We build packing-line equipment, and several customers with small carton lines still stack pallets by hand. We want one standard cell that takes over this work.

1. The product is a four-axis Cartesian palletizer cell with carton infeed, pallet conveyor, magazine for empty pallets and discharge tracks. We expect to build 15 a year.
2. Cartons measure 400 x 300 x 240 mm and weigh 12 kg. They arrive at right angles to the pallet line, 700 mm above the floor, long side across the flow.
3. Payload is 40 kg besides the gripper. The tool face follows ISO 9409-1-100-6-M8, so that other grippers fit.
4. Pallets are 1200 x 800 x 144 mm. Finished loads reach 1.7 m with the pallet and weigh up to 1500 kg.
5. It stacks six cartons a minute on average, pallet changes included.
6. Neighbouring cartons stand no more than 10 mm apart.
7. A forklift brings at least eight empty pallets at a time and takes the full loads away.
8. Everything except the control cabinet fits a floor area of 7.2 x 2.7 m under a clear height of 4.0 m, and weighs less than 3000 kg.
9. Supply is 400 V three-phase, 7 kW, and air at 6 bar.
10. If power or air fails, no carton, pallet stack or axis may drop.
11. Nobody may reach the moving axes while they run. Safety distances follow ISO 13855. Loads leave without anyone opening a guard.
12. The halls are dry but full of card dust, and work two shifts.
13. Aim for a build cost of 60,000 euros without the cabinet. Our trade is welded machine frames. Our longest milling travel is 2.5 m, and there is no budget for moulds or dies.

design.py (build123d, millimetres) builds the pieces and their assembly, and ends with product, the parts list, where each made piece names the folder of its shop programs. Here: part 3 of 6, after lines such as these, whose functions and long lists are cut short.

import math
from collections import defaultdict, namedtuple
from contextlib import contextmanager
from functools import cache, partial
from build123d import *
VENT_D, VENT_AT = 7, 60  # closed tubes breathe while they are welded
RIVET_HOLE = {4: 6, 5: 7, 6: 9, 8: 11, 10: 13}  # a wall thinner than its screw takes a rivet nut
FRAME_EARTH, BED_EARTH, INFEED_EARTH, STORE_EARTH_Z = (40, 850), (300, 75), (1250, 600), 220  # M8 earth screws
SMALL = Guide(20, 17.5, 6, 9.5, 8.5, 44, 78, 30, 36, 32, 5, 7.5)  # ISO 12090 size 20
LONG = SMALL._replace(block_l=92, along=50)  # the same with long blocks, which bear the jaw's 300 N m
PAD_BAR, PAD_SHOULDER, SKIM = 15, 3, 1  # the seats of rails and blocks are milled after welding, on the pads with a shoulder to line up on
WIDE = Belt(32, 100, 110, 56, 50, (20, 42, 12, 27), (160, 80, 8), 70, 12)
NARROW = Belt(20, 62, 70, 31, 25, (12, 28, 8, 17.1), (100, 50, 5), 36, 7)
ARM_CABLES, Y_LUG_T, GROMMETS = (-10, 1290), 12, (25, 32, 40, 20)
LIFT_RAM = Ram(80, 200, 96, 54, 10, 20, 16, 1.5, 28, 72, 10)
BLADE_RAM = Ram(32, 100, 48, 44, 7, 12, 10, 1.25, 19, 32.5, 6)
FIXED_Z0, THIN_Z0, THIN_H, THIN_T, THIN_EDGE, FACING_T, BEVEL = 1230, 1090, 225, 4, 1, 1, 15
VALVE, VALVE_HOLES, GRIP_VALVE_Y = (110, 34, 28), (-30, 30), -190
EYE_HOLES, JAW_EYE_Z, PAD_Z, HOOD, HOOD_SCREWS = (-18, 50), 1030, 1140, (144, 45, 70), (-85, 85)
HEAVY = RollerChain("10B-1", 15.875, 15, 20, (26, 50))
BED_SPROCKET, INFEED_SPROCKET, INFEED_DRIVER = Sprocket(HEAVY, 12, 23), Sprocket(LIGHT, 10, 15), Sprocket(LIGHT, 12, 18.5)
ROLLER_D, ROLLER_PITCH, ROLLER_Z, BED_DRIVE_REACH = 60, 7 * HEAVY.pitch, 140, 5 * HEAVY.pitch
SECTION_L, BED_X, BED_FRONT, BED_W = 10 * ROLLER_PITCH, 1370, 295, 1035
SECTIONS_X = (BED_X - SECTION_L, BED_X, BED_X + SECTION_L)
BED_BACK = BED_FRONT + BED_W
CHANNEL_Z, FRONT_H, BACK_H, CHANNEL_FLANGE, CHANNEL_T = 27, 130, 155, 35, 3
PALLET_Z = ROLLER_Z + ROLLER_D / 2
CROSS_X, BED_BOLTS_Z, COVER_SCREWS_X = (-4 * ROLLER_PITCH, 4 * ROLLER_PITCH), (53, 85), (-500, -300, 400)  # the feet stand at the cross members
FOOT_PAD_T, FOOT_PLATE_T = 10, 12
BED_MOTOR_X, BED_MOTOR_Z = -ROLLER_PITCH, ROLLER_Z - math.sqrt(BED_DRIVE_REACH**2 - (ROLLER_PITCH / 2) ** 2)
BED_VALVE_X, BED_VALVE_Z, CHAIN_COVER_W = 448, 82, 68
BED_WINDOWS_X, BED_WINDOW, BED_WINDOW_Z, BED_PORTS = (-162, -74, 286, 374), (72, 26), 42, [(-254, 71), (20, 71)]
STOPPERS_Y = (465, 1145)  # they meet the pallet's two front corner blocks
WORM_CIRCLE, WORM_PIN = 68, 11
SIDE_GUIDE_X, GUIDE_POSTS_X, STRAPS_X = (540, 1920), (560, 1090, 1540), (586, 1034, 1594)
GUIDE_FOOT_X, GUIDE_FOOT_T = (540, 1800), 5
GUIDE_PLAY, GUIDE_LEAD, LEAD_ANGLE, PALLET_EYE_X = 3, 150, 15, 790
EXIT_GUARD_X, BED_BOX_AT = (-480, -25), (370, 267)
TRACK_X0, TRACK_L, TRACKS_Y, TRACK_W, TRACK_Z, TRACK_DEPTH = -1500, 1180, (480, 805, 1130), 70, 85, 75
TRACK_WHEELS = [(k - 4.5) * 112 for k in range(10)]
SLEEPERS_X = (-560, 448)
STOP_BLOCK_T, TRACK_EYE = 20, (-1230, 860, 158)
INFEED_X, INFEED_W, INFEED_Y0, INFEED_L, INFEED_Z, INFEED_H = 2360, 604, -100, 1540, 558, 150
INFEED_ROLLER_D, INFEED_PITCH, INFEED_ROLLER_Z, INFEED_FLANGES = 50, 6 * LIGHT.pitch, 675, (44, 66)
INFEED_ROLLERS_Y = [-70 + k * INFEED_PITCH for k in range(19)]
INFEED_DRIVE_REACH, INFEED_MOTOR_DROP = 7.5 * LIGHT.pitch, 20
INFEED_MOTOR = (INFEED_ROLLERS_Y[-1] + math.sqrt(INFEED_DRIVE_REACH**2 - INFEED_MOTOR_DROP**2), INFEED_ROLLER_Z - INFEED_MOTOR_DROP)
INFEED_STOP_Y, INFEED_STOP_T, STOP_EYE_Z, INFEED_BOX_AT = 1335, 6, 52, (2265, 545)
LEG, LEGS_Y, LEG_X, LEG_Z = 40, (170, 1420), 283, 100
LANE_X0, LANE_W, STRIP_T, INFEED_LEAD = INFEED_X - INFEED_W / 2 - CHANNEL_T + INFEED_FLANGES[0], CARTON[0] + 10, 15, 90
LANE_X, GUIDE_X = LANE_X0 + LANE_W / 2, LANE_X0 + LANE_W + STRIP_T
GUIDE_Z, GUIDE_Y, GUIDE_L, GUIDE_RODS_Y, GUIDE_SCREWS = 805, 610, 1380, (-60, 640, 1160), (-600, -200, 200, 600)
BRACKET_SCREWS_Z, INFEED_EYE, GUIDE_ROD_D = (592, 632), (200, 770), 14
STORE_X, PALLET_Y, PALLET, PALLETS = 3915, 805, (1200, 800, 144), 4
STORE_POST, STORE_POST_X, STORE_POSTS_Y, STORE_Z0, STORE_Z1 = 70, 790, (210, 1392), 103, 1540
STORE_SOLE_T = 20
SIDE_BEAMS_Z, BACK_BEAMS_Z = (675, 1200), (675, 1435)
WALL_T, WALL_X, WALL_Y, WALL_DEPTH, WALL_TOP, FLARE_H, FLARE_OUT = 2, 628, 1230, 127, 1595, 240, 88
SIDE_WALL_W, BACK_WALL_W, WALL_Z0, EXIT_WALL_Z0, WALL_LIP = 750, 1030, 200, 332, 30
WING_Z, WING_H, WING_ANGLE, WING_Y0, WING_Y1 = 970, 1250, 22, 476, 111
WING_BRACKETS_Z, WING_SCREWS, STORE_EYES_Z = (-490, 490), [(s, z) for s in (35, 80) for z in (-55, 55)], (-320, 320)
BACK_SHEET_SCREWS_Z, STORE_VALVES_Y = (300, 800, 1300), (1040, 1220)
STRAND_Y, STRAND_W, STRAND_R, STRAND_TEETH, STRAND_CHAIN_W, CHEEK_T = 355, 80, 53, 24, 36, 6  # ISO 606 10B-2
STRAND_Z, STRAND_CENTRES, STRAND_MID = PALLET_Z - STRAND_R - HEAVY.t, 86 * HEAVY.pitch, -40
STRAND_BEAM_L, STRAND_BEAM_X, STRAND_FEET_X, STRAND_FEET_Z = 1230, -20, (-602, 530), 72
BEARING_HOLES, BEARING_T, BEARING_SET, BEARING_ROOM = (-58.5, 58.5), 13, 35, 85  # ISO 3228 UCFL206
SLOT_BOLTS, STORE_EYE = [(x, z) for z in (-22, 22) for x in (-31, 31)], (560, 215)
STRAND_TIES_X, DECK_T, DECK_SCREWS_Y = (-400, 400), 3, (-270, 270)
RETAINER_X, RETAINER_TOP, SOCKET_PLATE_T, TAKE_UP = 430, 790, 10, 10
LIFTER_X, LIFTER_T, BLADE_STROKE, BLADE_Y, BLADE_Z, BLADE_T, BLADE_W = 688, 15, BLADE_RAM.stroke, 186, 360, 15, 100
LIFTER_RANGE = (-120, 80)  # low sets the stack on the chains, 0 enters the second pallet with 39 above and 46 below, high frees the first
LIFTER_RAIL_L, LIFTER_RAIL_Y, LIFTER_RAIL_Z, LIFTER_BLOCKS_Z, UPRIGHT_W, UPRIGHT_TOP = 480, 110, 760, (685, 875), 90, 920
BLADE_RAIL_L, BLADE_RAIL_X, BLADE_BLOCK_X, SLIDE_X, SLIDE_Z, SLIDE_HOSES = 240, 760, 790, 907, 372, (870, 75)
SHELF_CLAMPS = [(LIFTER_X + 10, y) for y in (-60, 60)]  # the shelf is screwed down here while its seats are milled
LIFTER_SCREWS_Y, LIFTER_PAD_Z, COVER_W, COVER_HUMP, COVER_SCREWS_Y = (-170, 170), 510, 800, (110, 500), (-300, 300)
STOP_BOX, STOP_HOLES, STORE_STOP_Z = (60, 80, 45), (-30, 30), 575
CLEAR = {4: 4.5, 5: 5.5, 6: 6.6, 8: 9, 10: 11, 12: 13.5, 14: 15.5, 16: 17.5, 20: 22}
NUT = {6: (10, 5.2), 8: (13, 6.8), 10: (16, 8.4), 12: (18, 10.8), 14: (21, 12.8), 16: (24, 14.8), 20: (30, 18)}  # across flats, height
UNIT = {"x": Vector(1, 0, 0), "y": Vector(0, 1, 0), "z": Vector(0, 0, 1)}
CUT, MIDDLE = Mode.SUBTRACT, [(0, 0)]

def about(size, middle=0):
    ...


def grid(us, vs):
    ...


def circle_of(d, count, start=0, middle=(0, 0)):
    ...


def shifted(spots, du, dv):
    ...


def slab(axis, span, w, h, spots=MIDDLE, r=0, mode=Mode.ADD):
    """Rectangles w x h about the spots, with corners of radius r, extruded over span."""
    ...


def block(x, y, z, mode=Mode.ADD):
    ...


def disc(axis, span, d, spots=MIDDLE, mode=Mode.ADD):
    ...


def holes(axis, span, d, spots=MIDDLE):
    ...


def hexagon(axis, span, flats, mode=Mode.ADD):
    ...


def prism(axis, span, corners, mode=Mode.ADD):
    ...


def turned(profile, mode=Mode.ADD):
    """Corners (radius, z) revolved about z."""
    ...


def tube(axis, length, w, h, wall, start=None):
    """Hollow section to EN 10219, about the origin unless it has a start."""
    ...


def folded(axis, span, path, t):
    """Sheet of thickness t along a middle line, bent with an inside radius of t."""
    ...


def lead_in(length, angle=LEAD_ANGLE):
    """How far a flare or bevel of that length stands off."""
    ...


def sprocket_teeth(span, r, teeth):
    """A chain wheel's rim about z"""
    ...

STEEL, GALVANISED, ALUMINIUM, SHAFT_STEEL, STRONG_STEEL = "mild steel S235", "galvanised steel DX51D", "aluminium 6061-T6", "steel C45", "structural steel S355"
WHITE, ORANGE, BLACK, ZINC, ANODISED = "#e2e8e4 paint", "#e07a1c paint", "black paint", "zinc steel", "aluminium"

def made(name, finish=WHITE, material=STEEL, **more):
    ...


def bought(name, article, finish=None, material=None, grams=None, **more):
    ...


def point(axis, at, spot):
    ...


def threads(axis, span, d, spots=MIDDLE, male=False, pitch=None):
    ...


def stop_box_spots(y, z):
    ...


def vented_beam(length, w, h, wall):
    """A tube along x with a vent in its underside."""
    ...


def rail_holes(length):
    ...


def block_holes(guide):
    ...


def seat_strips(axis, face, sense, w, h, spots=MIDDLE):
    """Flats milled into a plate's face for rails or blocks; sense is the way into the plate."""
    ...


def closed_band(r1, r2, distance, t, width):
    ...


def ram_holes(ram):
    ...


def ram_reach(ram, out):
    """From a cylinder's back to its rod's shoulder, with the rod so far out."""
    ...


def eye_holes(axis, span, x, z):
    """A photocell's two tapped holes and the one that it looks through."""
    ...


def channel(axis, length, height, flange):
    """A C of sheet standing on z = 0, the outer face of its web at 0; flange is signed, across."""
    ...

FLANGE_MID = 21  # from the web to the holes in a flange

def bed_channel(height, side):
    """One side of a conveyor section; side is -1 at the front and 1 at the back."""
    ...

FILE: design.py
@made("Front channel")
def make_front_channel():
    with BuildPart() as part:
        web = bed_channel(FRONT_H, -1)
        slab("y", web, *BED_WINDOW, grid(BED_WINDOWS_X, [BED_WINDOW_Z]), r=4, mode=CUT)
        holes("y", web, 36, BED_PORTS)
        holes("y", web, RIVET_HOLE[4], shifted(grid(VALVE_HOLES, [0]), BED_VALVE_X, BED_VALVE_Z))
    return part.part


@made("Back channel")
def make_back_channel():
    with BuildPart() as part:
        holes("y", bed_channel(BACK_H, 1), RIVET_HOLE[8], [BED_EARTH])
    return part.part


def worm_seat(axis, span, middle):
    holes(axis, span, 40, [middle])
    holes(axis, span, CLEAR[6], circle_of(WORM_CIRCLE, 4, 45, middle))


@made("Drive channel")
def make_drive_channel():
    with BuildPart() as part:
        worm_seat("y", bed_channel(BACK_H, 1), (BED_MOTOR_X, BED_MOTOR_Z - CHANNEL_Z))
    return part.part


BED_END_T = 6


@made("Channel end")
def make_channel_end():
    """Welded into a channel's end; two bolts join the sections."""
    low, high, out = CHANNEL_T, FRONT_H - CHANNEL_T, CHANNEL_FLANGE + 2
    with BuildPart() as part:
        prism("x", about(BED_END_T), [(out, low), (out, high), (low + 5, high), (low, high - 5), (low, low + 5), (low + 5, low)])
        holes("x", about(BED_END_T), CLEAR[8], grid([FLANGE_MID], BED_BOLTS_Z))
    return part.part


CROSS_Z, STOPPER_HOLES = CHANNEL_Z + LEG / 2, (-28, 28)


@made("Cross member")
def make_cross_member():
    with BuildPart() as part:
        vented_beam(BED_W, LEG, LEG, 4)
        holes("z", (LEG / 2 - 4, LEG / 2), RIVET_HOLE[8], [(y + s - BED_FRONT - BED_W / 2, 0) for y in STOPPERS_Y for s in STOPPER_HOLES])
    return part.part


@made("Foot pad")
def make_foot_pad():
    """Under a channel and the end of its cross member, so that the foot doesn't bend the flange; about the foot"""
    with BuildPart() as part:
        slab("z", (-FOOT_PAD_T, 0), LEG + 10, 80, [(0, 24)], r=5)
        holes("z", (-FOOT_PAD_T, 0), 10)
    return part.part


COVER_TOP = CHANNEL_Z + BACK_H + 2


@made("Chain cover")
def make_chain_cover():
    with BuildPart() as part:
        slab("z", (0, 2), SECTION_L - 2, CHANNEL_FLANGE + CHAIN_COVER_W, [(0, (CHANNEL_FLANGE - CHAIN_COVER_W) / 2)], r=3)
        holes("z", (0, 2), CLEAR[6], grid(COVER_SCREWS_X, [FLANGE_MID]))
    return part.part


@made("Channel strap")
def make_channel_strap():
    """Keeps the cables in the front channel."""
    with BuildPart() as part:
        slab("y", (-3, 0), 55, FRONT_H, [(0, FRONT_H / 2)], r=2)
    return part.part


(GUIDE_FACE, REAR_GUIDE_FACE), GUIDE_BAR, PALLET_GUIDE_Z = about(PALLET[1] + 2 * GUIDE_PLAY, PALLET_Y), (8, 70), PALLET_Z + 60


@made("Guide post")
def make_guide_post():
    """Stands on the guide's foot over the front channel, whose web is at y = 0, and leans over the rollers."""
    reach = GUIDE_FACE - GUIDE_BAR[0] - BED_FRONT
    with BuildPart() as part:
        prism("x", about(6), [(-CHANNEL_FLANGE, GUIDE_FOOT_T), (-6, GUIDE_FOOT_T), (-6, 22), (reach, 22), (reach, 112), (reach - 14, 112), (-CHANNEL_FLANGE, 16)])
    return part.part


@made("Rear guide post")
def make_rear_guide_post():
    """Stands on the guide's foot over the back channel, whose web is at y = 0"""
    reach, top = REAR_GUIDE_FACE + GUIDE_BAR[0] - BED_BACK, PALLET_GUIDE_Z + GUIDE_BAR[1] / 2 - COVER_TOP
    low = top - GUIDE_BAR[1]
    with BuildPart() as part:
        prism("x", about(6), [(CHANNEL_FLANGE, GUIDE_FOOT_T), (6, GUIDE_FOOT_T), (6, low), (reach, low), (reach, top), (reach + 14, top), (CHANNEL_FLANGE, 16)])
    return part.part


GUIDE_FOOT_SCREWS = [(x + s, 0) for x in SECTIONS_X for s in COVER_SCREWS_X if GUIDE_FOOT_X[0] < x + s < GUIDE_FOOT_X[1]]


@made("Guide foot")
def make_guide_foot():
    """Lies on the channels, about the line of their rivet nuts"""
    with BuildPart() as part:
        block(GUIDE_FOOT_X, about(30), (0, GUIDE_FOOT_T))
        holes("z", (0, GUIDE_FOOT_T), CLEAR[6], GUIDE_FOOT_SCREWS)
    return part.part


@made("Pallet guide")
def make_pallet_guide():
    """The end that the pallet meets is bent away to lead it in."""
    half, t = (SIDE_GUIDE_X[1] - SIDE_GUIDE_X[0]) / 2, GUIDE_BAR[0]
    with BuildPart() as part:
        folded("z", about(GUIDE_BAR[1]), [(-half, 0), (half - GUIDE_LEAD, 0), (half, -lead_in(GUIDE_LEAD))], t)
        eye_holes("y", about(t), PALLET_EYE_X - sum(SIDE_GUIDE_X) / 2, 0)
    return part.part


@made("Exit guard")
def make_exit_guard():
    """Stands on the front channel's top flange, about the holes' line."""
    left, right = [x - SECTIONS_X[0] for x in EXIT_GUARD_X]
    with BuildPart() as part:
        folded("x", (left + 6, right), [(14, 1), (-15, 1), (-15, 8)], 2)
        block((left + 6, right), (-16, -14), (8, 358))
        folded("z", (8, 358), [(left + 6, -15), (left, -15), (left, 50)], 2)
        holes("z", (0, 2), CLEAR[6], grid(COVER_SCREWS_X[:2], [0]))
    return part.part


def chain_wheels(sprocket):
    """Two rims along z, each for a simplex loop of its own."""
    for lane in sprocket.chain.lanes:
        sprocket_teeth(about(tooth_width(sprocket.chain), lane), sprocket.r, sprocket.teeth)


def tooth_width(chain):
    return math.floor(0.57 * chain.pitch)


@cache
def roller(d, length, sprocket):
    """Along z from the driven side's web: two sprockets, then the tube on its bearings."""
    start, end, hub = sprocket.chain.lanes[1] + sprocket.chain.w / 2 + 4, length - 4, max(sprocket.r - 7, 11)
    with BuildPart() as part:
        turned([(7.55, 6), (hub, 6), (hub, start), (d / 2, start, 1), (d / 2, end, 2), (7.55, end), (7.55, end - 14), (d / 2 - 2, end - 14), (d / 2 - 2, start + 14), (7.55, start + 14)])
        chain_wheels(sprocket)
        holes("z", (0, length), 15.1)
    return part.part


@cache
def roller_axle(length):
    with BuildPart() as part:
        disc("z", (0, length), 15)
        for end in ((0, 20), (length - 20, length)):
            holes("z", end, 8)
    return part.part


for name, d, length, wheel in (("Pallet", ROLLER_D, BED_W, BED_SPROCKET), ("Infeed", INFEED_ROLLER_D, INFEED_W, INFEED_SPROCKET)):
    article = f"conveyor roller {d} x {length} on ball bearings, with two sprockets {wheel.chain.name} of {wheel.teeth} teeth and tapped axle"
    bought(f"{name} roller", article, ZINC, "steel")(partial(roller, d, length, wheel))
    bought(f"{name} axle", article, "steel", "steel", threads=threads("z", (0, 20), 8) + threads("z", (length, length - 20), 8))(partial(roller_axle, length))

for name, first, second, reach in (("Pallet roller chain", BED_SPROCKET, BED_SPROCKET, ROLLER_PITCH), ("Pallet drive chain", BED_SPROCKET, BED_SPROCKET, BED_DRIVE_REACH),
                                   ("Infeed roller chain", INFEED_SPROCKET, INFEED_SPROCKET, INFEED_PITCH), ("Infeed drive chain", INFEED_DRIVER, INFEED_SPROCKET, INFEED_DRIVE_REACH)):
    chain = first.chain
    article = f"roller chain ISO 606 {chain.name}, loop of {2 * reach / chain.pitch + (first.teeth + second.teeth) / 2:.0f} links"
    bought(name, article, "blackened steel", "steel", 2 * (reach + math.pi * first.r) * chain.pitch / 17)(partial(closed_band, first.r, second.r, reach, chain.t, chain.w))

# Conveyor gearmotors: power in kW, ratio, rpm and N m. Rollers and chains all run at 0.22 m/s.
WORMS, WORM_SHAFT, WORM_MOTOR_AT = {"Worm": (0.37, 20, 70, 38), "Strand": (0.25, 40, 35, 44)}, 18, (50, -92)


@cache
def worm_gearmotor():
    """Its flange is at z = 0 and the shaft points along +z; the finned motor stands along +y."""
    with BuildPart() as part:
        disc("z", (-48, 0), 84)
        slab("z", (-136, -48), 135, 116, [(14, 4)], r=10)
        disc("y", (62, 76), 116, [WORM_MOTOR_AT])
        disc("y", (76, 250), 102, [WORM_MOTOR_AT])
        disc("y", (84, 236), 14, circle_of(102, 18, 0, WORM_MOTOR_AT))
        disc("y", (240, 300), 116, [WORM_MOTOR_AT])
        slab("y", (130, 210), 76, 44, shifted([WORM_MOTOR_AT], 0, -68), r=6)
        holes("z", (-110, 0), WORM_SHAFT + 0.1)
        holes("z", (-105, -80), 80.2)
        holes("z", (-14, 0), 6, circle_of(WORM_CIRCLE, 4, 45))
    return part.part


@cache
def worm_output():
    with BuildPart() as part:
        disc("z", (-109, 44), WORM_SHAFT)
        disc("z", (-104.9, -80.1), 80)
        holes("y", about(WORM_SHAFT), 6, [(0, WORM_PIN + CHANNEL_T)])
    return part.part


for name, rating in WORMS.items():
    article = "three-phase motor 400 V {} kW with worm gearbox {}:1, {} rpm, {} N m".format(*rating)
    bought(f"{name} gearmotor", article, "#5c6670 paint", "aluminium", 9500, threads=threads("z", (0, -14), 6, circle_of(WORM_CIRCLE, 4, 45)))(partial(worm_gearmotor))
    bought(f"{name} output", article, "steel", "steel")(partial(worm_output))


@cache
def drive_sprocket(sprocket):
    end = sprocket.chain.lanes[1] + tooth_width(sprocket.chain) / 2
    with BuildPart() as part:
        disc("z", (4, end), 32)
        chain_wheels(sprocket)
        holes("z", (0, end), WORM_SHAFT + 0.02)
        holes("y", about(32), 6, [(0, WORM_PIN)])
    return part.part


for name, wheel in (("Drive sprocket", BED_SPROCKET), ("Infeed sprocket", INFEED_DRIVER)):
    bought(name, f"sprocket for two chains {wheel.chain.name}, {wheel.teeth} teeth, bore 18 H7 with pin hole", "blackened steel", "steel")(partial(drive_sprocket, wheel))

STOPPER, STOPPER_H, STOPPER_STROKE = "stopper air cylinder, bore 32, stroke 45, 6 bar, with two reed switches", 80, 45


@bought("Stopper body", STOPPER, "aluminium", "aluminium")
def make_stopper_body():
    with BuildPart() as part:
        slab("z", (0, STOPPER_H), 76, 44, r=4)
        holes("z", (5, STOPPER_H - 8), 32)
        holes("z", (5, STOPPER_H), 25.1)
        holes("z", (0, STOPPER_H), CLEAR[8], grid(STOPPER_HOLES, [0]))
    return part.part


@bought("Stopper rod", STOPPER, "chrome", "steel")
def make_stopper_rod():
    with BuildPart() as part:
        disc("z", (5.1, 20), 31.9)
        disc("z", (20, STOPPER_H + 10), 25)
    return part.part


@cache
def levelling_foot(d, pad, high, top):
    with BuildPart() as part:
        turned([(0, 0), (pad / 2, 0), (pad / 2, high / 3), (d, high), (d / 2, high), (d / 2, top - 1), (d / 2 - 1, top), (0, top)])
    return part.part


for name, finish, size in (("Low foot", WHITE, (10, 70, 7, 52)), ("Small foot", "black plastic", (12, 80, 26, 112)), ("Large foot", "black plastic", (16, 110, 28, 150))):
    bought(name, "levelling foot M{} with pad {}".format(*size), finish, "steel", threads=threads("z", size[2:], size[0], male=True))(partial(levelling_foot, *size))

# ---------------------------------------------------------------- discharge tracks

WHEEL_Z_IN_TRACK = ROLLER_Z - TRACK_Z


@made("Wheel track")
def make_wheel_track():
    with BuildPart() as part:
        slab("x", about(TRACK_L), TRACK_W, TRACK_DEPTH, [(0, TRACK_DEPTH / 2)])
        slab("x", about(TRACK_L), TRACK_W - 8, TRACK_DEPTH, [(0, TRACK_DEPTH / 2 + 4)], mode=CUT)
        holes("y", about(TRACK_W), CLEAR[8], grid(TRACK_WHEELS, [WHEEL_Z_IN_TRACK]))
        holes("z", (0, 4), 14, grid(SLEEPERS_X, [0]))
    return part.part


@bought("Track wheel", "pallet track wheel 60 x 62 on sealed ball bearings", ZINC, "steel", 420)
def make_track_wheel():
    with BuildPart() as part:
        turned([(4.1, -31), (8, -31), (8, -28), (ROLLER_D / 2, -28, 3), (ROLLER_D / 2, 28, 3), (8, 28), (8, 31), (4.1, 31)])
    return part.part


@made("Sleeper")
def make_sleeper():
    with BuildPart() as part:
        slab("y", about(TRACKS_Y[2] - TRACKS_Y[0] + TRACK_W + 12), 40, 12, [(0, -6)])
        holes("z", (-12, 0), 12, [(0, y - TRACKS_Y[1]) for y in TRACKS_Y])
    return part.part


@made("Stop block")
def make_stop_block():
    """Welded to the floor and both walls in a track's end; it backs the hood"""
    with BuildPart() as part:
        block((0, STOP_BLOCK_T), about(TRACK_W - 8), (4, TRACK_DEPTH + 20))
    return part.part


@made("Track stop")
def make_track_stop():
    """A hood on a track's end that the pallet runs against."""
    face = STOP_BLOCK_T + 2
    with BuildPart() as part:
        folded("y", about(TRACK_W), [(-64, -55), (-64, 26), (face, 26), (face, 0)], 4)
    return part.part


# ---------------------------------------------------------------- infeed

INFEED_MID, CHAIN_GUARD_SCREWS = INFEED_Y0 + INFEED_L / 2, grid((-52, -22), [20])


def infeed_channel(side):
    """The flanges point inward and cover the chains; side is -1 left and 1 right. The web's outer face is at x = 0."""
    channel("y", INFEED_L, INFEED_H, -side * INFEED_FLANGES[side > 0])
    web = (0, -side * CHANNEL_T)
    holes("x", web, CLEAR[8], [(y - INFEED_MID, INFEED_ROLLER_Z - INFEED_Z) for y in INFEED_ROLLERS_Y])
    return web


@made("Left infeed channel")
def make_left_infeed_channel():
    """The edge of its top flange guides the carton; the front end is cut back to lead it in."""
    edge, front = INFEED_FLANGES[0], -INFEED_L / 2
    with BuildPart() as part:
        infeed_channel(-1)
        prism("z", (INFEED_H - CHANNEL_T, INFEED_H), [(edge, front), (edge, front + INFEED_LEAD), (edge - lead_in(INFEED_LEAD), front)], CUT)
    return part.part


@made("Right infeed channel")
def make_right_infeed_channel():
    with BuildPart() as part:
        web = infeed_channel(1)
        worm_seat("x", web, (INFEED_MOTOR[0] - INFEED_MID, INFEED_MOTOR[1] - INFEED_Z))
        holes("x", web, CLEAR[8], shifted(grid(GUIDE_RODS_Y, BRACKET_SCREWS_Z), -INFEED_MID, -INFEED_Z))
        holes("x", web, RIVET_HOLE[8], shifted([INFEED_EARTH], -INFEED_MID, -INFEED_Z))
        holes("z", (0, CHANNEL_T), RIVET_HOLE[5], shifted(CHAIN_GUARD_SCREWS, 0, -INFEED_L / 2))
    return part.part


@made("Chain guard", BLACK)
def make_chain_guard():
    """Shuts the front end of the right channel, about its lower outer corner."""
    with BuildPart() as part:
        folded("x", (-INFEED_FLANGES[1], 0), [(32, -1), (-3, -1), (-3, INFEED_H)], 2)
        holes("z", (-2, 0), CLEAR[5], CHAIN_GUARD_SCREWS)
    return part.part


@made("Infeed leg")
def make_infeed_leg():
    with BuildPart() as part:
        vented_beam(INFEED_Z - LEG_Z, LEG, LEG, 3)
    return part.part


@made("Leg tie")
def make_leg_tie():
    with BuildPart() as part:
        vented_beam(2 * LEG_X - LEG, LEG, LEG, 3)
    return part.part


@made("Foot plate")
def make_foot_plate():
    with BuildPart() as part:
        slab("z", (-FOOT_PLATE_T, 0), LEG, LEG, r=4)
        holes("z", (-FOOT_PLATE_T, 0), 12)
    return part.part


@made("Carton stop")
def make_carton_stop():
    """A photocell looks through it at the carton that has arrived."""
    t = INFEED_STOP_T
    with BuildPart() as part:
        folded("x", about(INFEED_W), [(t / 2, 92), (t / 2, t / 2), (70, t / 2)], t)
        eye_holes("y", (0, t), LANE_X - INFEED_X, STOP_EYE_Z)
    return part.part


@made("Eye post")
def make_eye_post():
    """Holds a photocell or a reflector, which is at its origin."""
    with BuildPart() as part:
        slab("x", (-5, 0), 100, 104, [(16, -32)], r=8)
        holes("x", (-5, 0), 5, grid(EYE_HOLES, [0]))
        holes("x", (-5, 0), 16)
    return part.part

@made("Guide bar", ZINC)
def make_guide_bar():
    with BuildPart() as part:
        slab("y", about(GUIDE_L), 6, 25, [(3, 0)])
        holes("x", (0, 6), CLEAR[5], grid(GUIDE_SCREWS, [0]))
    return part.part


@made("Guide strip", "#2e9468 plastic", "PP")
def make_guide_strip():
    """Its nose is bent away to lead the carton in"""
    middle, bend = -STRIP_T / 2, -GUIDE_L / 2 - 5
    with BuildPart() as part:
        folded("z", about(40), [(middle, GUIDE_L / 2), (middle, bend), (middle + lead_in(INFEED_LEAD), bend - INFEED_LEAD)], STRIP_T)
        holes("x", (-STRIP_T, 0), 5, grid(GUIDE_SCREWS, [0]))
    return part.part


@made("Guide rod", ZINC)
def make_guide_rod():
    with BuildPart() as part:
        disc("x", (0, 305), GUIDE_ROD_D)
    return part.part


BRACKET_OUT, BRACKET_TOP = 42, 30


@bought("Guide bracket", "side guide bracket for a 14 mm rod", "black plastic", "PA6", threads=threads("z", (BRACKET_TOP, GUIDE_ROD_D / 2), 8, [(BRACKET_OUT, 0)]))
def make_guide_bracket():
    """From the web at x = 0, the rod's height at z = 0."""
    screws = [z - GUIDE_Z for z in BRACKET_SCREWS_Z]
    with BuildPart() as part:
        prism("y", about(36), [(0, screws[0] - 14), (28, screws[0] - 14, 6), (66, -90, 20), (66, -22, 6), (22, -22), (22, -95), (9, -105), (9, screws[1] + 18), (0, screws[1] + 18)])
        disc("z", (-22, BRACKET_TOP), 38, [(BRACKET_OUT, 0)])
        holes("x", (0, 70), GUIDE_ROD_D + 0.1)
        holes("z", (0, BRACKET_TOP), 8, [(BRACKET_OUT, 0)])
        holes("x", (0, 70), CLEAR[8], grid([0], screws))
        holes("x", (12, 70), 15, grid([0], screws))
    return part.part


@bought("Star knob", "star knob DIN 6336, 40, with M8 stud", "black plastic", "PA6", threads=threads("z", (0, 38), 8, male=True))
def make_star_knob():
    """The stud's tip is at z = 0."""
    with BuildPart() as part:
        turned([(0, 0), (3, 0), (4, 1), (4, 38), (11, 38), (11, 56), (21, 60), (21, 78, 4), (0, 78)])
        holes("z", (50, 78), 10, circle_of(46, 7))
    return part.part


# ---------------------------------------------------------------- magazine

STORE_POST_L = STORE_Z1 - STORE_Z0
STORE_WALL = (STORE_POST / 2 - 4, STORE_POST / 2)
WALL_BACK = WALL_X + WALL_DEPTH  # the side beams' inner faces, from the middle


def store_post():
    tube("z", STORE_POST_L, STORE_POST, STORE_POST, 4, start=0)


@made("Store front post")
def make_store_front_post():
    eyes = [WING_Z + z - STORE_Z0 for z in STORE_EYES_Z]
    with BuildPart() as part:
        store_post()
        holes("x", about(STORE_POST), 16, grid([0], eyes))
        holes("x", STORE_WALL, RIVET_HOLE[5], [(0, z + s) for z in eyes for s in EYE_HOLES] + stop_box_spots(0, STORE_STOP_Z - STORE_Z0))
        holes("y", about(STORE_POST), VENT_D, [(0, 145)])
    return part.part


@made("Store rear post")
def make_store_rear_post():
    with BuildPart() as part:
        store_post()
        holes("y", STORE_WALL, RIVET_HOLE[6], [(0, z - STORE_Z0) for z in BACK_SHEET_SCREWS_Z])
        holes("x", [-x for x in STORE_WALL], RIVET_HOLE[8], [(0, STORE_EARTH_Z - STORE_Z0)])
    return part.part


@made("Store post sole")
def make_store_post_sole():
    with BuildPart() as part:
        slab("z", (-STORE_SOLE_T, 0), STORE_POST, STORE_POST, r=8)
        holes("z", (-STORE_SOLE_T, 0), 16)
    return part.part


@made("Store post cap")
def make_store_post_cap():
    with BuildPart() as part:
        slab("z", (0, 3), STORE_POST - 2, STORE_POST - 2, r=7)
    return part.part


SIDE_WALL_Y, STORE_MID_Y = WALL_Y - SIDE_WALL_W / 2, sum(STORE_POSTS_Y) / 2


def lip_spots(width):
    return about(width + WALL_LIP + 4)


@made("Store side beam")
def make_store_side_beam():
    """The wall and the lifter go on its -x flank and the cover on the other; the left ones are turned over."""
    with BuildPart() as part:
        tube("y", STORE_POSTS_Y[1] - STORE_POSTS_Y[0] - STORE_POST, STORE_POST, STORE_POST, 4)
        holes("x", [-x for x in STORE_WALL], RIVET_HOLE[8], [(SIDE_WALL_Y + y - STORE_MID_Y, 0) for y in lip_spots(SIDE_WALL_W)])
        holes("x", [-x for x in STORE_WALL], RIVET_HOLE[10], [(PALLET_Y + y - STORE_MID_Y, 0) for y in LIFTER_SCREWS_Y])
        holes("x", STORE_WALL, RIVET_HOLE[8], [(PALLET_Y + y - STORE_MID_Y, 0) for y in COVER_SCREWS_Y])
        holes("z", about(STORE_POST), 4, [(0, y + s - STORE_MID_Y) for y in STORE_VALVES_Y for s in VALVE_HOLES])
    return part.part


@made("Store rear beam")
def make_store_rear_beam():
    with BuildPart() as part:
        tube("x", 2 * STORE_POST_X - STORE_POST, STORE_POST, STORE_POST, 4)
        holes("y", [-y for y in STORE_WALL], RIVET_HOLE[8], grid(lip_spots(BACK_WALL_W), [0]))
    return part.part


@made("Store back sheet")
def make_store_back_sheet():
    middle = BACK_SHEET_SCREWS_Z[1]
    with BuildPart() as part:
        slab("y", (0, 1.5), 2 * STORE_POST_X + 50, 1240, r=5)
        holes("y", (0, 1.5), CLEAR[6], grid((-STORE_POST_X, STORE_POST_X), [z - middle for z in BACK_SHEET_SCREWS_Z]))
    return part.part


FINGER_GAP = 25


def flared_wall(width, foot, beams, blades=()):
    """A pan whose face is at x = 0 and whose top leans out along +x to lead the stack in; z = 0 is where the lean starts."""
    t, half, low = WALL_T, (width - WALL_T) / 2, foot - WALL_TOP
    back, neck = WALL_DEPTH - t / 2, -6
    folded("z", (low, neck), [(back, -half - WALL_LIP - 1), (back, -half), (t / 2, -half), (t / 2, half), (back, half), (back, half + WALL_LIP + 1)], t)
    folded("y", about(width - 5 * t), [(t / 2, neck), (t / 2, 0), (FLARE_OUT, FLARE_H - 1), (back, FLARE_H - 1)], t)
    for y in (-half, half):
        prism("y", about(t, y), [(3 * t, neck), (WALL_DEPTH - 3 * t, neck), (WALL_DEPTH - 3 * t, FLARE_H), (FLARE_OUT, FLARE_H), (3 * t, 12)])
    holes("x", about(t, back), CLEAR[8], grid(lip_spots(width), [z - WALL_TOP for z in beams]))
    if blades:
        top = BLADE_Z + BLADE_T + LIFTER_RANGE[1] + FINGER_GAP - WALL_TOP  # the blades' slots are open below
        slab("x", (0, t), BLADE_W + 12, 2 * (top - low), grid(blades, [low]), r=6, mode=CUT)


@made("Right wall", ZINC, GALVANISED)
def make_right_wall():
    with BuildPart() as part:
        flared_wall(SIDE_WALL_W, WALL_Z0, SIDE_BEAMS_Z, about(2 * BLADE_Y, PALLET_Y - SIDE_WALL_Y))
    return part.part


@made("Left wall", ZINC, GALVANISED)
def make_left_wall():
    """It ends above the lowest pallet, which leaves under it."""
    with BuildPart() as part:
        flared_wall(SIDE_WALL_W, EXIT_WALL_Z0, SIDE_BEAMS_Z, about(2 * BLADE_Y, SIDE_WALL_Y - PALLET_Y))
    return part.part


@made("Back wall", ZINC, GALVANISED)
def make_back_wall():
    with BuildPart() as part:
        flared_wall(BACK_WALL_W, WALL_Z0, BACK_BEAMS_Z)
    return part.part


# A wing's middle line slants from the wall's corner to the post's front; x is measured from the magazine's middle.
WING_SIN, WING_COS = math.sin(math.radians(WING_ANGLE)), math.cos(math.radians(WING_ANGLE))
WING_X0, BRACKET_T, WING_EDGE = WALL_X + WALL_T / 2, 5, STORE_POST_X + STORE_POST / 2 + 4
BRACKET_Y = STORE_POSTS_Y[0] + (STORE_POST + BRACKET_T) / 2


def wing_x(y, behind=0):
    return WING_X0 + (WING_Y0 - y) * WING_SIN / WING_COS + behind / WING_COS


BRACKET_X = wing_x(BRACKET_Y, (WALL_T + BRACKET_T) / 2)


def wing_screws(z):
    """Places on the wing's face for one bracket's screws, from the bracket's corner, z pointing into the magazine."""
    face = Vector(-WING_COS, -WING_SIN) * (WALL_T + BRACKET_T / 2)
    return [Plane(face + Vector(-WING_SIN * s, WING_COS * s, z + up), z_dir=(-WING_COS, -WING_SIN, 0)).location for s, up in WING_SCREWS]


@made("Entry wing", ZINC, GALVANISED)
def make_entry_wing():
    """Leads a forklift's stack in. Its origin is the corner of its brackets."""
    path = [(WING_X0, WING_Y0), (wing_x(WING_Y1), WING_Y1), (WING_EDGE, WING_Y1), (WING_EDGE, WING_Y1 + 40)]
    beam = Plane((wing_x(STORE_POSTS_Y[0]) - BRACKET_X, STORE_POSTS_Y[0] - BRACKET_Y, 0), z_dir=(WING_COS, WING_SIN, 0))
    with BuildPart() as part:
        folded("z", about(WING_H), shifted(path, -BRACKET_X, -BRACKET_Y), WALL_T)
        with Locations(*[place for z in WING_BRACKETS_Z for place in wing_screws(z)]):
            Cylinder(CLEAR[8] / 2, 4 * WALL_T, mode=CUT)
        with Locations(*[Pos(0, 0, z) * beam.location for z in STORE_EYES_Z]):
            Cylinder(10, 4 * WALL_T, mode=CUT)
    return part.part


@made("Wing bracket")
def make_wing_bracket():
    with BuildPart() as part:
        folded("z", about(136), [(STORE_POST_X + 24 - BRACKET_X, 0), (0, 0), (-WING_SIN * 98, WING_COS * 98)], BRACKET_T)
        with Locations(*wing_screws(0)):
            Cylinder(RIVET_HOLE[8] / 2, 4 * BRACKET_T, mode=CUT)
    return part.part


STRAND_IN, STRAND_OUT = STRAND_Y - STRAND_W / 2, STRAND_Y + STRAND_W / 2  # the cheeks' inner faces, from the pallets' middle
CHEEK_H = 104
SHAFT_D, SHAFT_REACH = 30, STRAND_OUT - 2
KEY_HOLE = 14  # the gearmotor's screws are reached through cheek and sprocket
SPROCKET_PIN = STRAND_OUT + CHEEK_T - WORM_PIN - CHANNEL_T


def strand_cheek(beyond=STRAND_R + HEAVY.t):
    """About the shafts' height, midway between them."""
    slab("y", about(CHEEK_T), STRAND_CENTRES + 2 * beyond, CHEEK_H, r=6)


@made("Inner cheek")
def make_inner_cheek():
    """The tail shaft's bearing is set in slots to tension the chain."""
    head, tail = about(STRAND_CENTRES)
    with BuildPart() as part:
        strand_cheek(BEARING_ROOM)
        holes("y", about(CHEEK_T), 34, [(head, 0)])
        slab("y", about(CHEEK_T), 34 + TAKE_UP, 34, [(tail, 0)], r=16, mode=CUT)
        slab("y", about(CHEEK_T), CLEAR[14] + TAKE_UP, CLEAR[14], [(tail + s, 0) for s in BEARING_HOLES], r=7, mode=CUT)
        holes("y", about(CHEEK_T), KEY_HOLE, circle_of(WORM_CIRCLE, 4, 45, (head, 0)))
        holes("y", about(CHEEK_T), CLEAR[14], [(head + s, 0) for s in BEARING_HOLES])
    return part.part


@made("Outer cheek")
def make_outer_cheek():
    head, tail = about(STRAND_CENTRES)
    with BuildPart() as part:
        strand_cheek()
        slab("y", about(CHEEK_T), 34, 84, [(tail, 20)], r=8, mode=CUT)  # the shafts go in through slot and hole
        holes("y", about(CHEEK_T), 34, [(head, 0)])
        holes("y", about(CHEEK_T), CLEAR[8], shifted(SLOT_BOLTS, tail, 0))
    return part.part


SLOT_COVER_T = 1.5


@made("Slot cover", BLACK)
def make_slot_cover():
    """Behind the outer cheek's slot; it keeps fingers from the tail sprocket."""
    with BuildPart() as part:
        slab("y", (0, SLOT_COVER_T), 84, 84, [(0, CHEEK_H / 2 - 42)], r=4)
        holes("y", (0, SLOT_COVER_T), CLEAR[8], SLOT_BOLTS)
    return part.part


@made("Motor cheek")
def make_motor_cheek():
    with BuildPart() as part:
        strand_cheek()
        worm_seat("y", about(CHEEK_T), (-STRAND_CENTRES / 2, 0))
    return part.part


STRAND_CORE, RUNNER_SCREWS = (STRAND_CENTRES - 2 * BEARING_ROOM, 80), grid((-500, 0, 500), (-26, 26))
RUNNER_T = STRAND_R - STRAND_CORE[1] / 2
RUNNER_H, RUNNER_HALF, RUNNER_GROOVE = RUNNER_T + 5, STRAND_W / 2 - 1, STRAND_CHAIN_W / 2 + 0.5
RUNNER_SECTION = [(side * y, z) for side in (1, -1) for y, z in [(RUNNER_HALF, 0), (RUNNER_HALF, RUNNER_H), (RUNNER_GROOVE, RUNNER_H), (RUNNER_GROOVE, RUNNER_T)][::side]]


@made("Strand core")
def make_strand_core():
    with BuildPart() as part:
        tube("x", STRAND_CORE[0], STRAND_W, STRAND_CORE[1], 3)
        holes("z", about(3, STRAND_CORE[1] / 2 - 1.5), RIVET_HOLE[4], RUNNER_SCREWS)
    return part.part


@made("Chain runner", "#2e9468 plastic", "HDPE")
def make_chain_runner():
    with BuildPart() as part:
        prism("x", about(STRAND_CORE[0]), RUNNER_SECTION)
        holes("z", (0, RUNNER_H), CLEAR[4], RUNNER_SCREWS)
    return part.part


SOCKET_SCREWS = grid([48], (-22, 22))


@made("Strand beam")
def make_strand_beam():
    with BuildPart() as part:
        tube("x", STRAND_BEAM_L, 50, 100, 4)
        holes("y", (-25, -21), RIVET_HOLE[8], [(side * (RETAINER_X + x) - STRAND_BEAM_X, z) for side in (-1, 1) for x, z in SOCKET_SCREWS])
    return part.part


FOOT_BRACKET_T = 4


@made("Foot bracket")
def make_foot_bracket():
    """Its edge is welded to the strand beam; the foot is set between two nuts."""
    t, half = FOOT_BRACKET_T, LEG / 2
    with BuildPart() as part:
        folded("y", about(LEG), [(-half, 54), (-half, t / 2), (half, t / 2), (half, 54)], t)
        holes("z", (0, t), CLEAR[12])
    return part.part


@made("Strand tie")
def make_strand_tie():
    with BuildPart() as part:
        vented_beam(2 * (STRAND_IN - CHEEK_T), 50, 50, 3)
        holes("z", (22, 25), RIVET_HOLE[6], grid(DECK_SCREWS_Y, [0]))
    return part.part


@made("Strand deck", "#2f3a38 paint")
def make_strand_deck():
    """Covers the shafts between the two chains."""
    with BuildPart() as part:
        slab("z", (0, DECK_T), STRAND_CENTRES + 2 * (STRAND_R + HEAVY.t), 2 * STRAND_IN - 2, r=6)
        holes("z", (0, DECK_T), CLEAR[6], grid(STRAND_TIES_X, DECK_SCREWS_Y))
    return part.part


def cross_pinned(d, spots):
    disc("z", about(2 * SHAFT_REACH), d)
    holes("y", about(d), 6, grid([0], spots))


@made("Head shaft", "steel", SHAFT_STEEL)
def make_head_shaft():
    """Its rear end takes the gearmotor's shaft."""
    with BuildPart() as part:
        cross_pinned(SHAFT_D, about(2 * SPROCKET_PIN))
        holes("z", (-SHAFT_REACH, 40 - SHAFT_REACH), WORM_SHAFT + 0.05)
    return part.part


@made("Tail shaft", "steel", SHAFT_STEEL)
def make_tail_shaft():
    with BuildPart() as part:
        cross_pinned(SHAFT_D, about(2 * SPROCKET_PIN))
    return part.part


@bought("Strand sprocket", f"duplex sprocket 10B-2, {STRAND_TEETH} teeth, bore 30 H7 with pin hole", "blackened steel", "steel")
def make_strand_sprocket():
    rows, t = about(16.59), tooth_width(HEAVY)
    with BuildPart() as part:
        disc("z", (rows[0] - t / 2, STRAND_W / 2 - 2), 48)
        for z in rows:
            sprocket_teeth(about(t, z), STRAND_R, STRAND_TEETH)
        holes("z", about(STRAND_W), SHAFT_D + 0.04)
        holes("z", about(STRAND_W), KEY_HOLE, circle_of(WORM_CIRCLE, 4, 45))
        holes("y", about(48), 6, [(0, SPROCKET_PIN - STRAND_Y)])
    return part.part


bought("Strand chain", f"duplex roller chain ISO 606 10B-2 with straight plates, {2 * STRAND_CENTRES / HEAVY.pitch + STRAND_TEETH:.0f} links", "blackened steel", "steel", 5700)(
    partial(closed_band, STRAND_R, STRAND_R, STRAND_CENTRES, HEAVY.t, STRAND_CHAIN_W))
FLANGE_BEARING = "flange bearing unit UCFL206 for a 30 shaft, two bolts"


@bought("Flange bearing", FLANGE_BEARING, "#3d5a48 paint", "cast iron")
def make_flange_bearing():
    with BuildPart() as part:
        slab("z", (0, BEARING_T), 148, 32, r=15)
        disc("z", (0, 31), 80)
        holes("z", (0, 31), 44.6)
        holes("z", (8.5, 27.5), 62.1)
        holes("z", (0, BEARING_T), 16, grid(BEARING_HOLES, [0]))
    return part.part


@bought("Bearing insert", FLANGE_BEARING, "steel", "bearing steel", threads=threads("x", (22, SHAFT_D / 2), 6, [(0, BEARING_SET)]))
def make_bearing_insert():
    with BuildPart() as part:
        disc("z", (2, 40), 44.5)
        disc("z", (8.55, 27.45), 62)
        holes("z", (0, 40), SHAFT_D + 0.02)
        holes("x", (0, 24), 6, [(0, BEARING_SET)])
    return part.part


SOCKET, SOCKET_Z, RETAINER = 50, (12, 135), 45


@made("Socket plate", ZINC)
def make_socket_plate():
    with BuildPart() as part:
        slab("y", (-SOCKET_PLATE_T, 0), 96, 70, [(16, 0)], r=4)
        holes("y", (-SOCKET_PLATE_T, 0), CLEAR[8], SOCKET_SCREWS)
    return part.part


@made("Retainer socket", ZINC)
def make_retainer_socket():
    with BuildPart() as part:
        tube("z", SOCKET_Z[1] - SOCKET_Z[0], SOCKET, SOCKET, 2, start=0)
        holes("x", about(SOCKET), CLEAR[8], [(0, 30)])
    return part.part


@made("Retainer", ZINC)
def make_retainer():
    """Keeps the lowest pallets from walking forward."""
    with BuildPart() as part:
        tube("z", RETAINER_TOP - SOCKET_Z[0], RETAINER, RETAINER, 2, start=0)
        holes("x", about(RETAINER), CLEAR[8], [(0, 30)])
        holes("y", (-RETAINER / 2, 2 - RETAINER / 2), 16, [(0, 480)])
    return part.part


RETAINER_Y = PALLET_Y - STRAND_OUT - CHEEK_T - 50 - SOCKET_PLATE_T - SOCKET / 2


@made("Retainer fin", ZINC)
def make_retainer_fin():
    reach = PALLET_Y - PALLET[1] / 2 - 7 - RETAINER_Y - RETAINER / 2
    with BuildPart() as part:
        prism("x", about(5), [(0, 0), (reach, 0, 6), (reach, 560, 20), (10, 600), (0, 600)])
    return part.part


# Stack lifters behind the side walls; x is measured from the magazine's middle, z from the floor. Ball guides take the stack's
# moment, 245 N m on a carriage and 92 N m on a blade's block, and the cylinders only push and pull
PAD_FACE = WALL_BACK - LIFTER_T
UPRIGHT_BACK = PAD_FACE + 2 * SKIM - SMALL.high
LIFTER_SHELF_Z = BLADE_Z + BLADE_T + LONG.high - SKIM
LIFTER_TOP = LIFTER_SHELF_Z + LIFTER_T + ram_reach(LIFT_RAM, LIFTER_RANGE[1])
CARRIER_BACK, LIFTER_RAILS = SLIDE_X - ram_reach(BLADE_RAM, 0), about(2 * LIFTER_RAIL_Y)
LIFTER_SCREWS, BLADE_TIP, BLADE_NOSE = grid(LIFTER_SCREWS_Y, SIDE_BEAMS_Z), WALL_X + 3, 6


@made("Lifter pad")
def make_lifter_pad():
    """Screwed to both side beams; it carries the two upright rails and the cylinder's bracket."""
    span, (low, high), waist, ear = (PAD_FACE, WALL_BACK), SIDE_BEAMS_Z, LIFTER_RAIL_Y + 25, LIFTER_SCREWS_Y[1] + 25
    half = [(waist, LIFTER_PAD_Z, 8), (waist, low - 35, 8), (ear, low - 35, 8), (ear, low + 35, 8), (waist, low + 35, 8), (waist, high - 35, 8), (ear, high - 35, 8), (ear, high + 35, 8)]
    with BuildPart() as part:
        prism("x", span, half + [(-y, z, r) for y, z, r in half[::-1]])
        slab("x", span, 150, 300, [(0, 1000)], r=20, mode=CUT)
        seat_strips("x", PAD_FACE, 1, SMALL.w + 4, high + 35 - LIFTER_PAD_Z, grid(LIFTER_RAILS, [(high + 35 + LIFTER_PAD_Z) / 2]))
        holes("x", span, CLEAR[10], LIFTER_SCREWS)
        holes("x", span, SMALL.screw, grid(LIFTER_RAILS, [LIFTER_RAIL_Z + z for z, _ in rail_holes(LIFTER_RAIL_L)]))
    return part.part


@made("Lifter bracket")
def make_lifter_bracket():
    """About the cylinder, which hangs under it."""
    with BuildPart() as part:
        prism("z", (0, LIFTER_T), [(-52, -55, 8), (PAD_FACE - LIFTER_X, -55), (PAD_FACE - LIFTER_X, 55), (-52, 55, 8)])
        holes("z", (0, LIFTER_T), CLEAR[10], ram_holes(LIFT_RAM))
    return part.part


@made("Lifter shelf", ZINC, threads=threads("z", (0, LIFTER_T), LIFT_RAM.thread, [(LIFTER_X, 0)], pitch=LIFT_RAM.pitch))
def make_lifter_shelf():
    """The blades' rails run under it."""
    span, front, back, rails = (0, LIFTER_T), BLADE_RAIL_X - BLADE_RAIL_L / 2 - 3, SLIDE_X + 10, about(2 * BLADE_Y)
    with BuildPart() as part:
        slab("z", span, back - front, 2 * BLADE_Y + 52, [((front + back) / 2, 0)], r=8)
        slab("z", span, 90, 280, [(795, 0)], r=20, mode=CUT)
        seat_strips("z", 0, 1, back - front, LONG.w + 4, grid([(front + back) / 2], rails))
        holes("z", span, LONG.screw, grid([BLADE_RAIL_X + x for x, _ in rail_holes(BLADE_RAIL_L)], rails))
        holes("z", span, LIFT_RAM.thread, [(LIFTER_X, 0)])
        holes("z", span, GROMMETS[1], [SLIDE_HOSES])
        holes("z", span, CLEAR[6], SHELF_CLAMPS)
    return part.part


@made("Lifter upright", ZINC)
def make_lifter_upright():
    """Stands on the shelf and is screwed to two guide blocks; its back is at x = 0."""
    foot = LIFTER_SHELF_Z + LIFTER_T
    with BuildPart() as part:
        block((-LIFTER_T, 0), about(UPRIGHT_W), (foot, UPRIGHT_TOP))
        seat_strips("x", 0, -1, SMALL.block_w + 4, UPRIGHT_TOP - foot, [(0, (foot + UPRIGHT_TOP) / 2)])
        holes("x", (-LIFTER_T, 0), CLEAR[5], UPRIGHT_SCREWS)
    return part.part


UPRIGHT_SCREWS = [(v, z + u) for z in LIFTER_BLOCKS_Z for u, v in block_holes(SMALL)]


@made("Slide lug", ZINC)
def make_slide_lug():
    """Under the shelf; about the blades' cylinder, which is screwed to it."""
    with BuildPart() as part:
        prism("x", (0, 10), [(-30, -26, 6), (30, -26, 6), (30, LIFTER_SHELF_Z - SLIDE_Z), (-30, LIFTER_SHELF_Z - SLIDE_Z)])
        holes("x", (0, 10), CLEAR[6], ram_holes(BLADE_RAM))
    return part.part


@made("Blade carrier", ZINC, threads=threads("x", (-BLADE_T, 0), BLADE_RAM.thread, pitch=BLADE_RAM.pitch))
def make_blade_carrier():
    """Ties the two blades together; about the cylinder's rod."""
    with BuildPart() as part:
        slab("x", (-BLADE_T, 0), 2 * BLADE_Y - BLADE_W, 36, [(0, -2)], r=2)
        holes("x", (-BLADE_T, 0), BLADE_RAM.thread)
    return part.part


@made("Blade", ZINC)
def make_blade():
    """About its guide block; the tip is tapered in plan and bevelled on top."""
    tip, root, half = BLADE_TIP - BLADE_BLOCK_X, LONG.block_l / 2 + 5, BLADE_W / 2
    with BuildPart() as part:
        prism("z", (0, BLADE_T), [(root, -half, 6), (root, half, 6), (tip + 25, half, 10), (tip, half - 20, 10), (tip, 20 - half, 10), (tip + 25, -half, 10)])
        prism("y", about(BLADE_W), [(tip, BLADE_T - BLADE_NOSE), (tip + BLADE_NOSE / lead_in(1, BEVEL), BLADE_T), (tip, BLADE_T)], CUT)
        holes("z", (0, BLADE_T), CLEAR[5], block_holes(LONG))
    return part.part


@made("Lifter cover")
def make_lifter_cover():
    """Keeps hands from the lifter and its slide; it hangs on the side beam's outer face at x = 0"""
    (deep, wide), t = COVER_HUMP, WALL_T
    half = [(t / 2, COVER_W / 2), (t / 2, wide / 2), (deep, wide / 2)]
    with BuildPart() as part:
        folded("z", (EXIT_WALL_Z0 - SIDE_BEAMS_Z[0], STORE_POST / 2), half + [(x, -y) for x, y in half[::-1]], t)
        holes("x", (0, t), CLEAR[8], grid(COVER_SCREWS_Y, [0]))
    return part.part


@bought("Pallet", "EUR pallet 1200 x 800 x 144, EN 13698-1", "oak", "pine", 24000, prop=True)
def make_pallet():
    length, width, height = PALLET
    edge, ends = (width - 100) / 2, about(length - 145)
    with BuildPart() as part:
        for y, w in ((-edge, 100), (0, 145), (edge, 100)):
            prism("x", about(length), shifted([(4 - w / 2, 0), (w / 2 - 4, 0), (w / 2, 4), (w / 2, 14), (w / 2 - 8, 22), (8 - w / 2, 22), (-w / 2, 14), (-w / 2, 4)], y, 0))
            slab("z", (14, 100), 141, w - 6, grid((*ends, 0), [y]), r=10)
        slab("z", (100, 122), 145, width - 2, grid((*ends, 0), [0]), r=10)
        slab("z", (122, height), length, 145, grid([0], (*about(width - 145), 0)), r=8)
        slab("z", (122, height), length, 100, grid([0], about((width - 145) / 2)))
    return part.part


# ---------------------------------------------------------------- standard parts

SOCKET_HEAD = {4: (7, 3), 5: (8.5, 4), 6: (10, 5), 8: (13, 6), 10: (16, 8), 12: (18, 10)}  # diameter, key


def shank(d, length):
    return [(0, -length), (d / 2 - 0.6, -length), (d / 2, 0.6 - length), (d / 2, 0)]


@cache
def cap_screw(d, length):
    head, key = SOCKET_HEAD[d]
    with BuildPart() as part:
        turned([*shank(d, length), (head / 2, 0), (head / 2, 0.9 * d), (head / 2 - 0.09 * d, d), (0, d)])
        hexagon("z", (0.45 * d, d), key, CUT)
    return part.part


@cache
def button_screw(d, length):
    with BuildPart() as part:
        turned([*shank(d, length), (0.875 * d, 0), (0.875 * d, 0.1 * d), (0.72 * d, 0.33 * d), (0.38 * d, 0.55 * d), (0, 0.55 * d)])
        hexagon("z", (0.2 * d, d), SOCKET_HEAD[d][1] - 1, CUT)
    return part.part


@cache
def hex_bolt(d, length):
    with BuildPart() as part:
        turned([*shank(d, length), (0, 0)])
        hexagon("z", (0, 0.65 * d), NUT[d][0])
    return part.part


@cache
def set_screw(d, length):
    with BuildPart() as part:
        turned([*shank(d, length), (0, 0)])
        hexagon("z", (-0.5 * d, 0), d / 2, CUT)
    return part.part


@cache
def stud(d, length):
    with BuildPart() as part:
        turned([*shank(d, length), (0, 0)])
    return part.part


@cache
def dowel(d, length):
    with BuildPart() as part:
        turned([(0, 0), (0.4 * d, 0), (d / 2, d / 10), (d / 2, length - d / 10), (0.4 * d, length), (0, length)])
    return part.part


for d, length in ((belt.bearing[0], belt.yoke[1]) for belt in (WIDE, NARROW)):  # an idler's pin is tight in its yoke and a push fit in its bearings
    bought(f"Dowel {d}x{length}", f"hardened dowel pin {d} h6 x {length}", "steel", "steel")(partial(dowel, d, length))


@cache
def hex_nut(d):
    with BuildPart() as part:
        hexagon("z", (0, NUT[d][1]), NUT[d][0])
        holes("z", (0, NUT[d][1]), d)
    return part.part


@cache
def lock_nut(d):
    flats, high = NUT[d]
    with BuildPart() as part:
        hexagon("z", (0, high), flats)
        turned([(0, high), (0.47 * flats, high), (0.4 * flats, high + 0.3 * d), (0, high + 0.3 * d)])
        holes("z", (0, high + 0.3 * d), d)
    return part.part


@cache
def thin_nut(d):
    with BuildPart() as part:
        hexagon("z", (0, d / 2), NUT[d][0])
        holes("z", (0, d / 2), d)
    return part.part


@cache
def rivet_nut(d):
    """Flush with the wall at z = 0."""
    with BuildPart() as part:
        disc("z", (-RIVET_L[d], 0), RIVET_HOLE[d])
        holes("z", (-RIVET_L[d], 0), d)
        holes("z", (d + 1 - RIVET_L[d], 0), d + 0.6)
    return part.part


RIVET_L = {4: 10, 5: 12, 6: 14, 8: 16, 10: 19}
for d, length in RIVET_L.items():
    bought(f"Rivet nut M{d}", f"rivet nut M{d}, knurled, with small countersunk head", ZINC, "steel", threads=threads("z", (d + 1 - length, -length), d))(partial(rivet_nut, d))


@cache
def spring_pin(length):
    with BuildPart() as part:
        turned([(1.6, 0), (2.6, 0), (3, 1), (3, length - 1), (2.6, length), (1.6, length)])
    return part.part


for length in (32, 45):
    bought(f"Spring pin 6x{length}", f"coiled spring pin ISO 8748 6 x {length}", "blackened steel", "spring steel")(partial(spring_pin, length))

LOCK_WASHER_T = 1.8


@bought("Lock washer M6", "wedge-locking washer pair for M6", ZINC, "steel")
def make_lock_washer():
    with BuildPart() as part:
        disc("z", (0, LOCK_WASHER_T), 10.8)
        holes("z", (0, LOCK_WASHER_T), 6.5)
    return part.part


# Screws on the mast, arm, head, gripper, lifters and drives that have no lock washer or nut are set with medium thread-locker.
STANDARD = {thin_nut: ("Thin nut M{}x1", "ISO4035 M{}x1"), cap_screw: ("Cap screw M{}x{}", "ISO4762 M{}x{}"), button_screw: ("Button screw M{}x{}", "ISO7380 M{}x{}"), hex_bolt: ("Bolt M{}x{}", "ISO4017 M{}x{}"),
            set_screw: ("Set screw M{}x{}", "ISO4026 M{}x{}"), stud: ("Stud M{}x{}", "ROD M{}x{}"), dowel: ("Dowel {}x{}", "ISO2338 {}x{}"), hex_nut: ("Nut M{}", "ISO4032 M{}"),
            lock_nut: ("Lock nut M{}", "ISO7040 M{}")}


def standard(kind, *size):
    name, article = (text.format(*size) for text in STANDARD[kind])
    bought(name, article, ZINC if kind in (hex_bolt, hex_nut, lock_nut, stud) else None)(partial(kind, *size))
    return name


# ---------------------------------------------------------------- placing, in the order of assembly

UP, DOWN, LEFT, RIGHT, FRONT, BACK = (0, 0, 1), (0, 0, -1), (-1, 0, 0), (1, 0, 0), (0, -1, 0), (0, 1, 0)
PLACES, BODIES, JOINS, JOINTS, COUPLES, MOTORS, STANDING = defaultdict(list), defaultdict(list, frame=[]), [], [], [], [], []
ORDER, OPEN_GROUPS, OPEN_BODIES, ROLES = [], [], ["frame"], {}  # ROLES: the copy that each lead goes to


def aim(at, z, x=None):
    return Plane(at, x_dir=x, z_dir=z).location


def way_of(place, way):
    """A direction of a piece, in the cell."""
    return [round(v, 6) for v in (place * Pos(way)).position - place.position]


def seats(place, side, at, spots=MIDDLE):
    """Places on a piece's face that lies across an axis, with z pointing out along side ("x", "-x", ...)."""
    out = UNIT[side[-1]] * (-1 if side[0] == "-" else 1)
    return [place * aim(point(side[-1], at, spot), out) for spot in spots]


def copies(piece, *places, on=None):
    names = [f"{piece}-{len(PLACES[piece]) + k + 1}" for k in range(len(places))]
    PLACES[piece] += places
    BODIES[on or OPEN_BODIES[-1]] += names
    return names


def step(names, way=UP, travel=150, path=None):
    how = {"in_place": way} if isinstance(way, str) else {"path": path} if path else {"from": list(way), "travel": travel}
    (OPEN_GROUPS[-1] if OPEN_GROUPS else ORDER).append({"put": names, **how})
    return list(names)


def put(piece, *places, way=UP, travel=150, path=None, on=None, weld=()):
    """One step of the order; weld lists the copies that those which touch them are MIG welded to."""
    names = step(copies(piece, *places, on=on), way, travel, path)
    join(names, weld, "weld")
    return names


def place_of(name):
    piece, _, number = name.rpartition("-")
    return PLACES[piece][int(number) - 1]
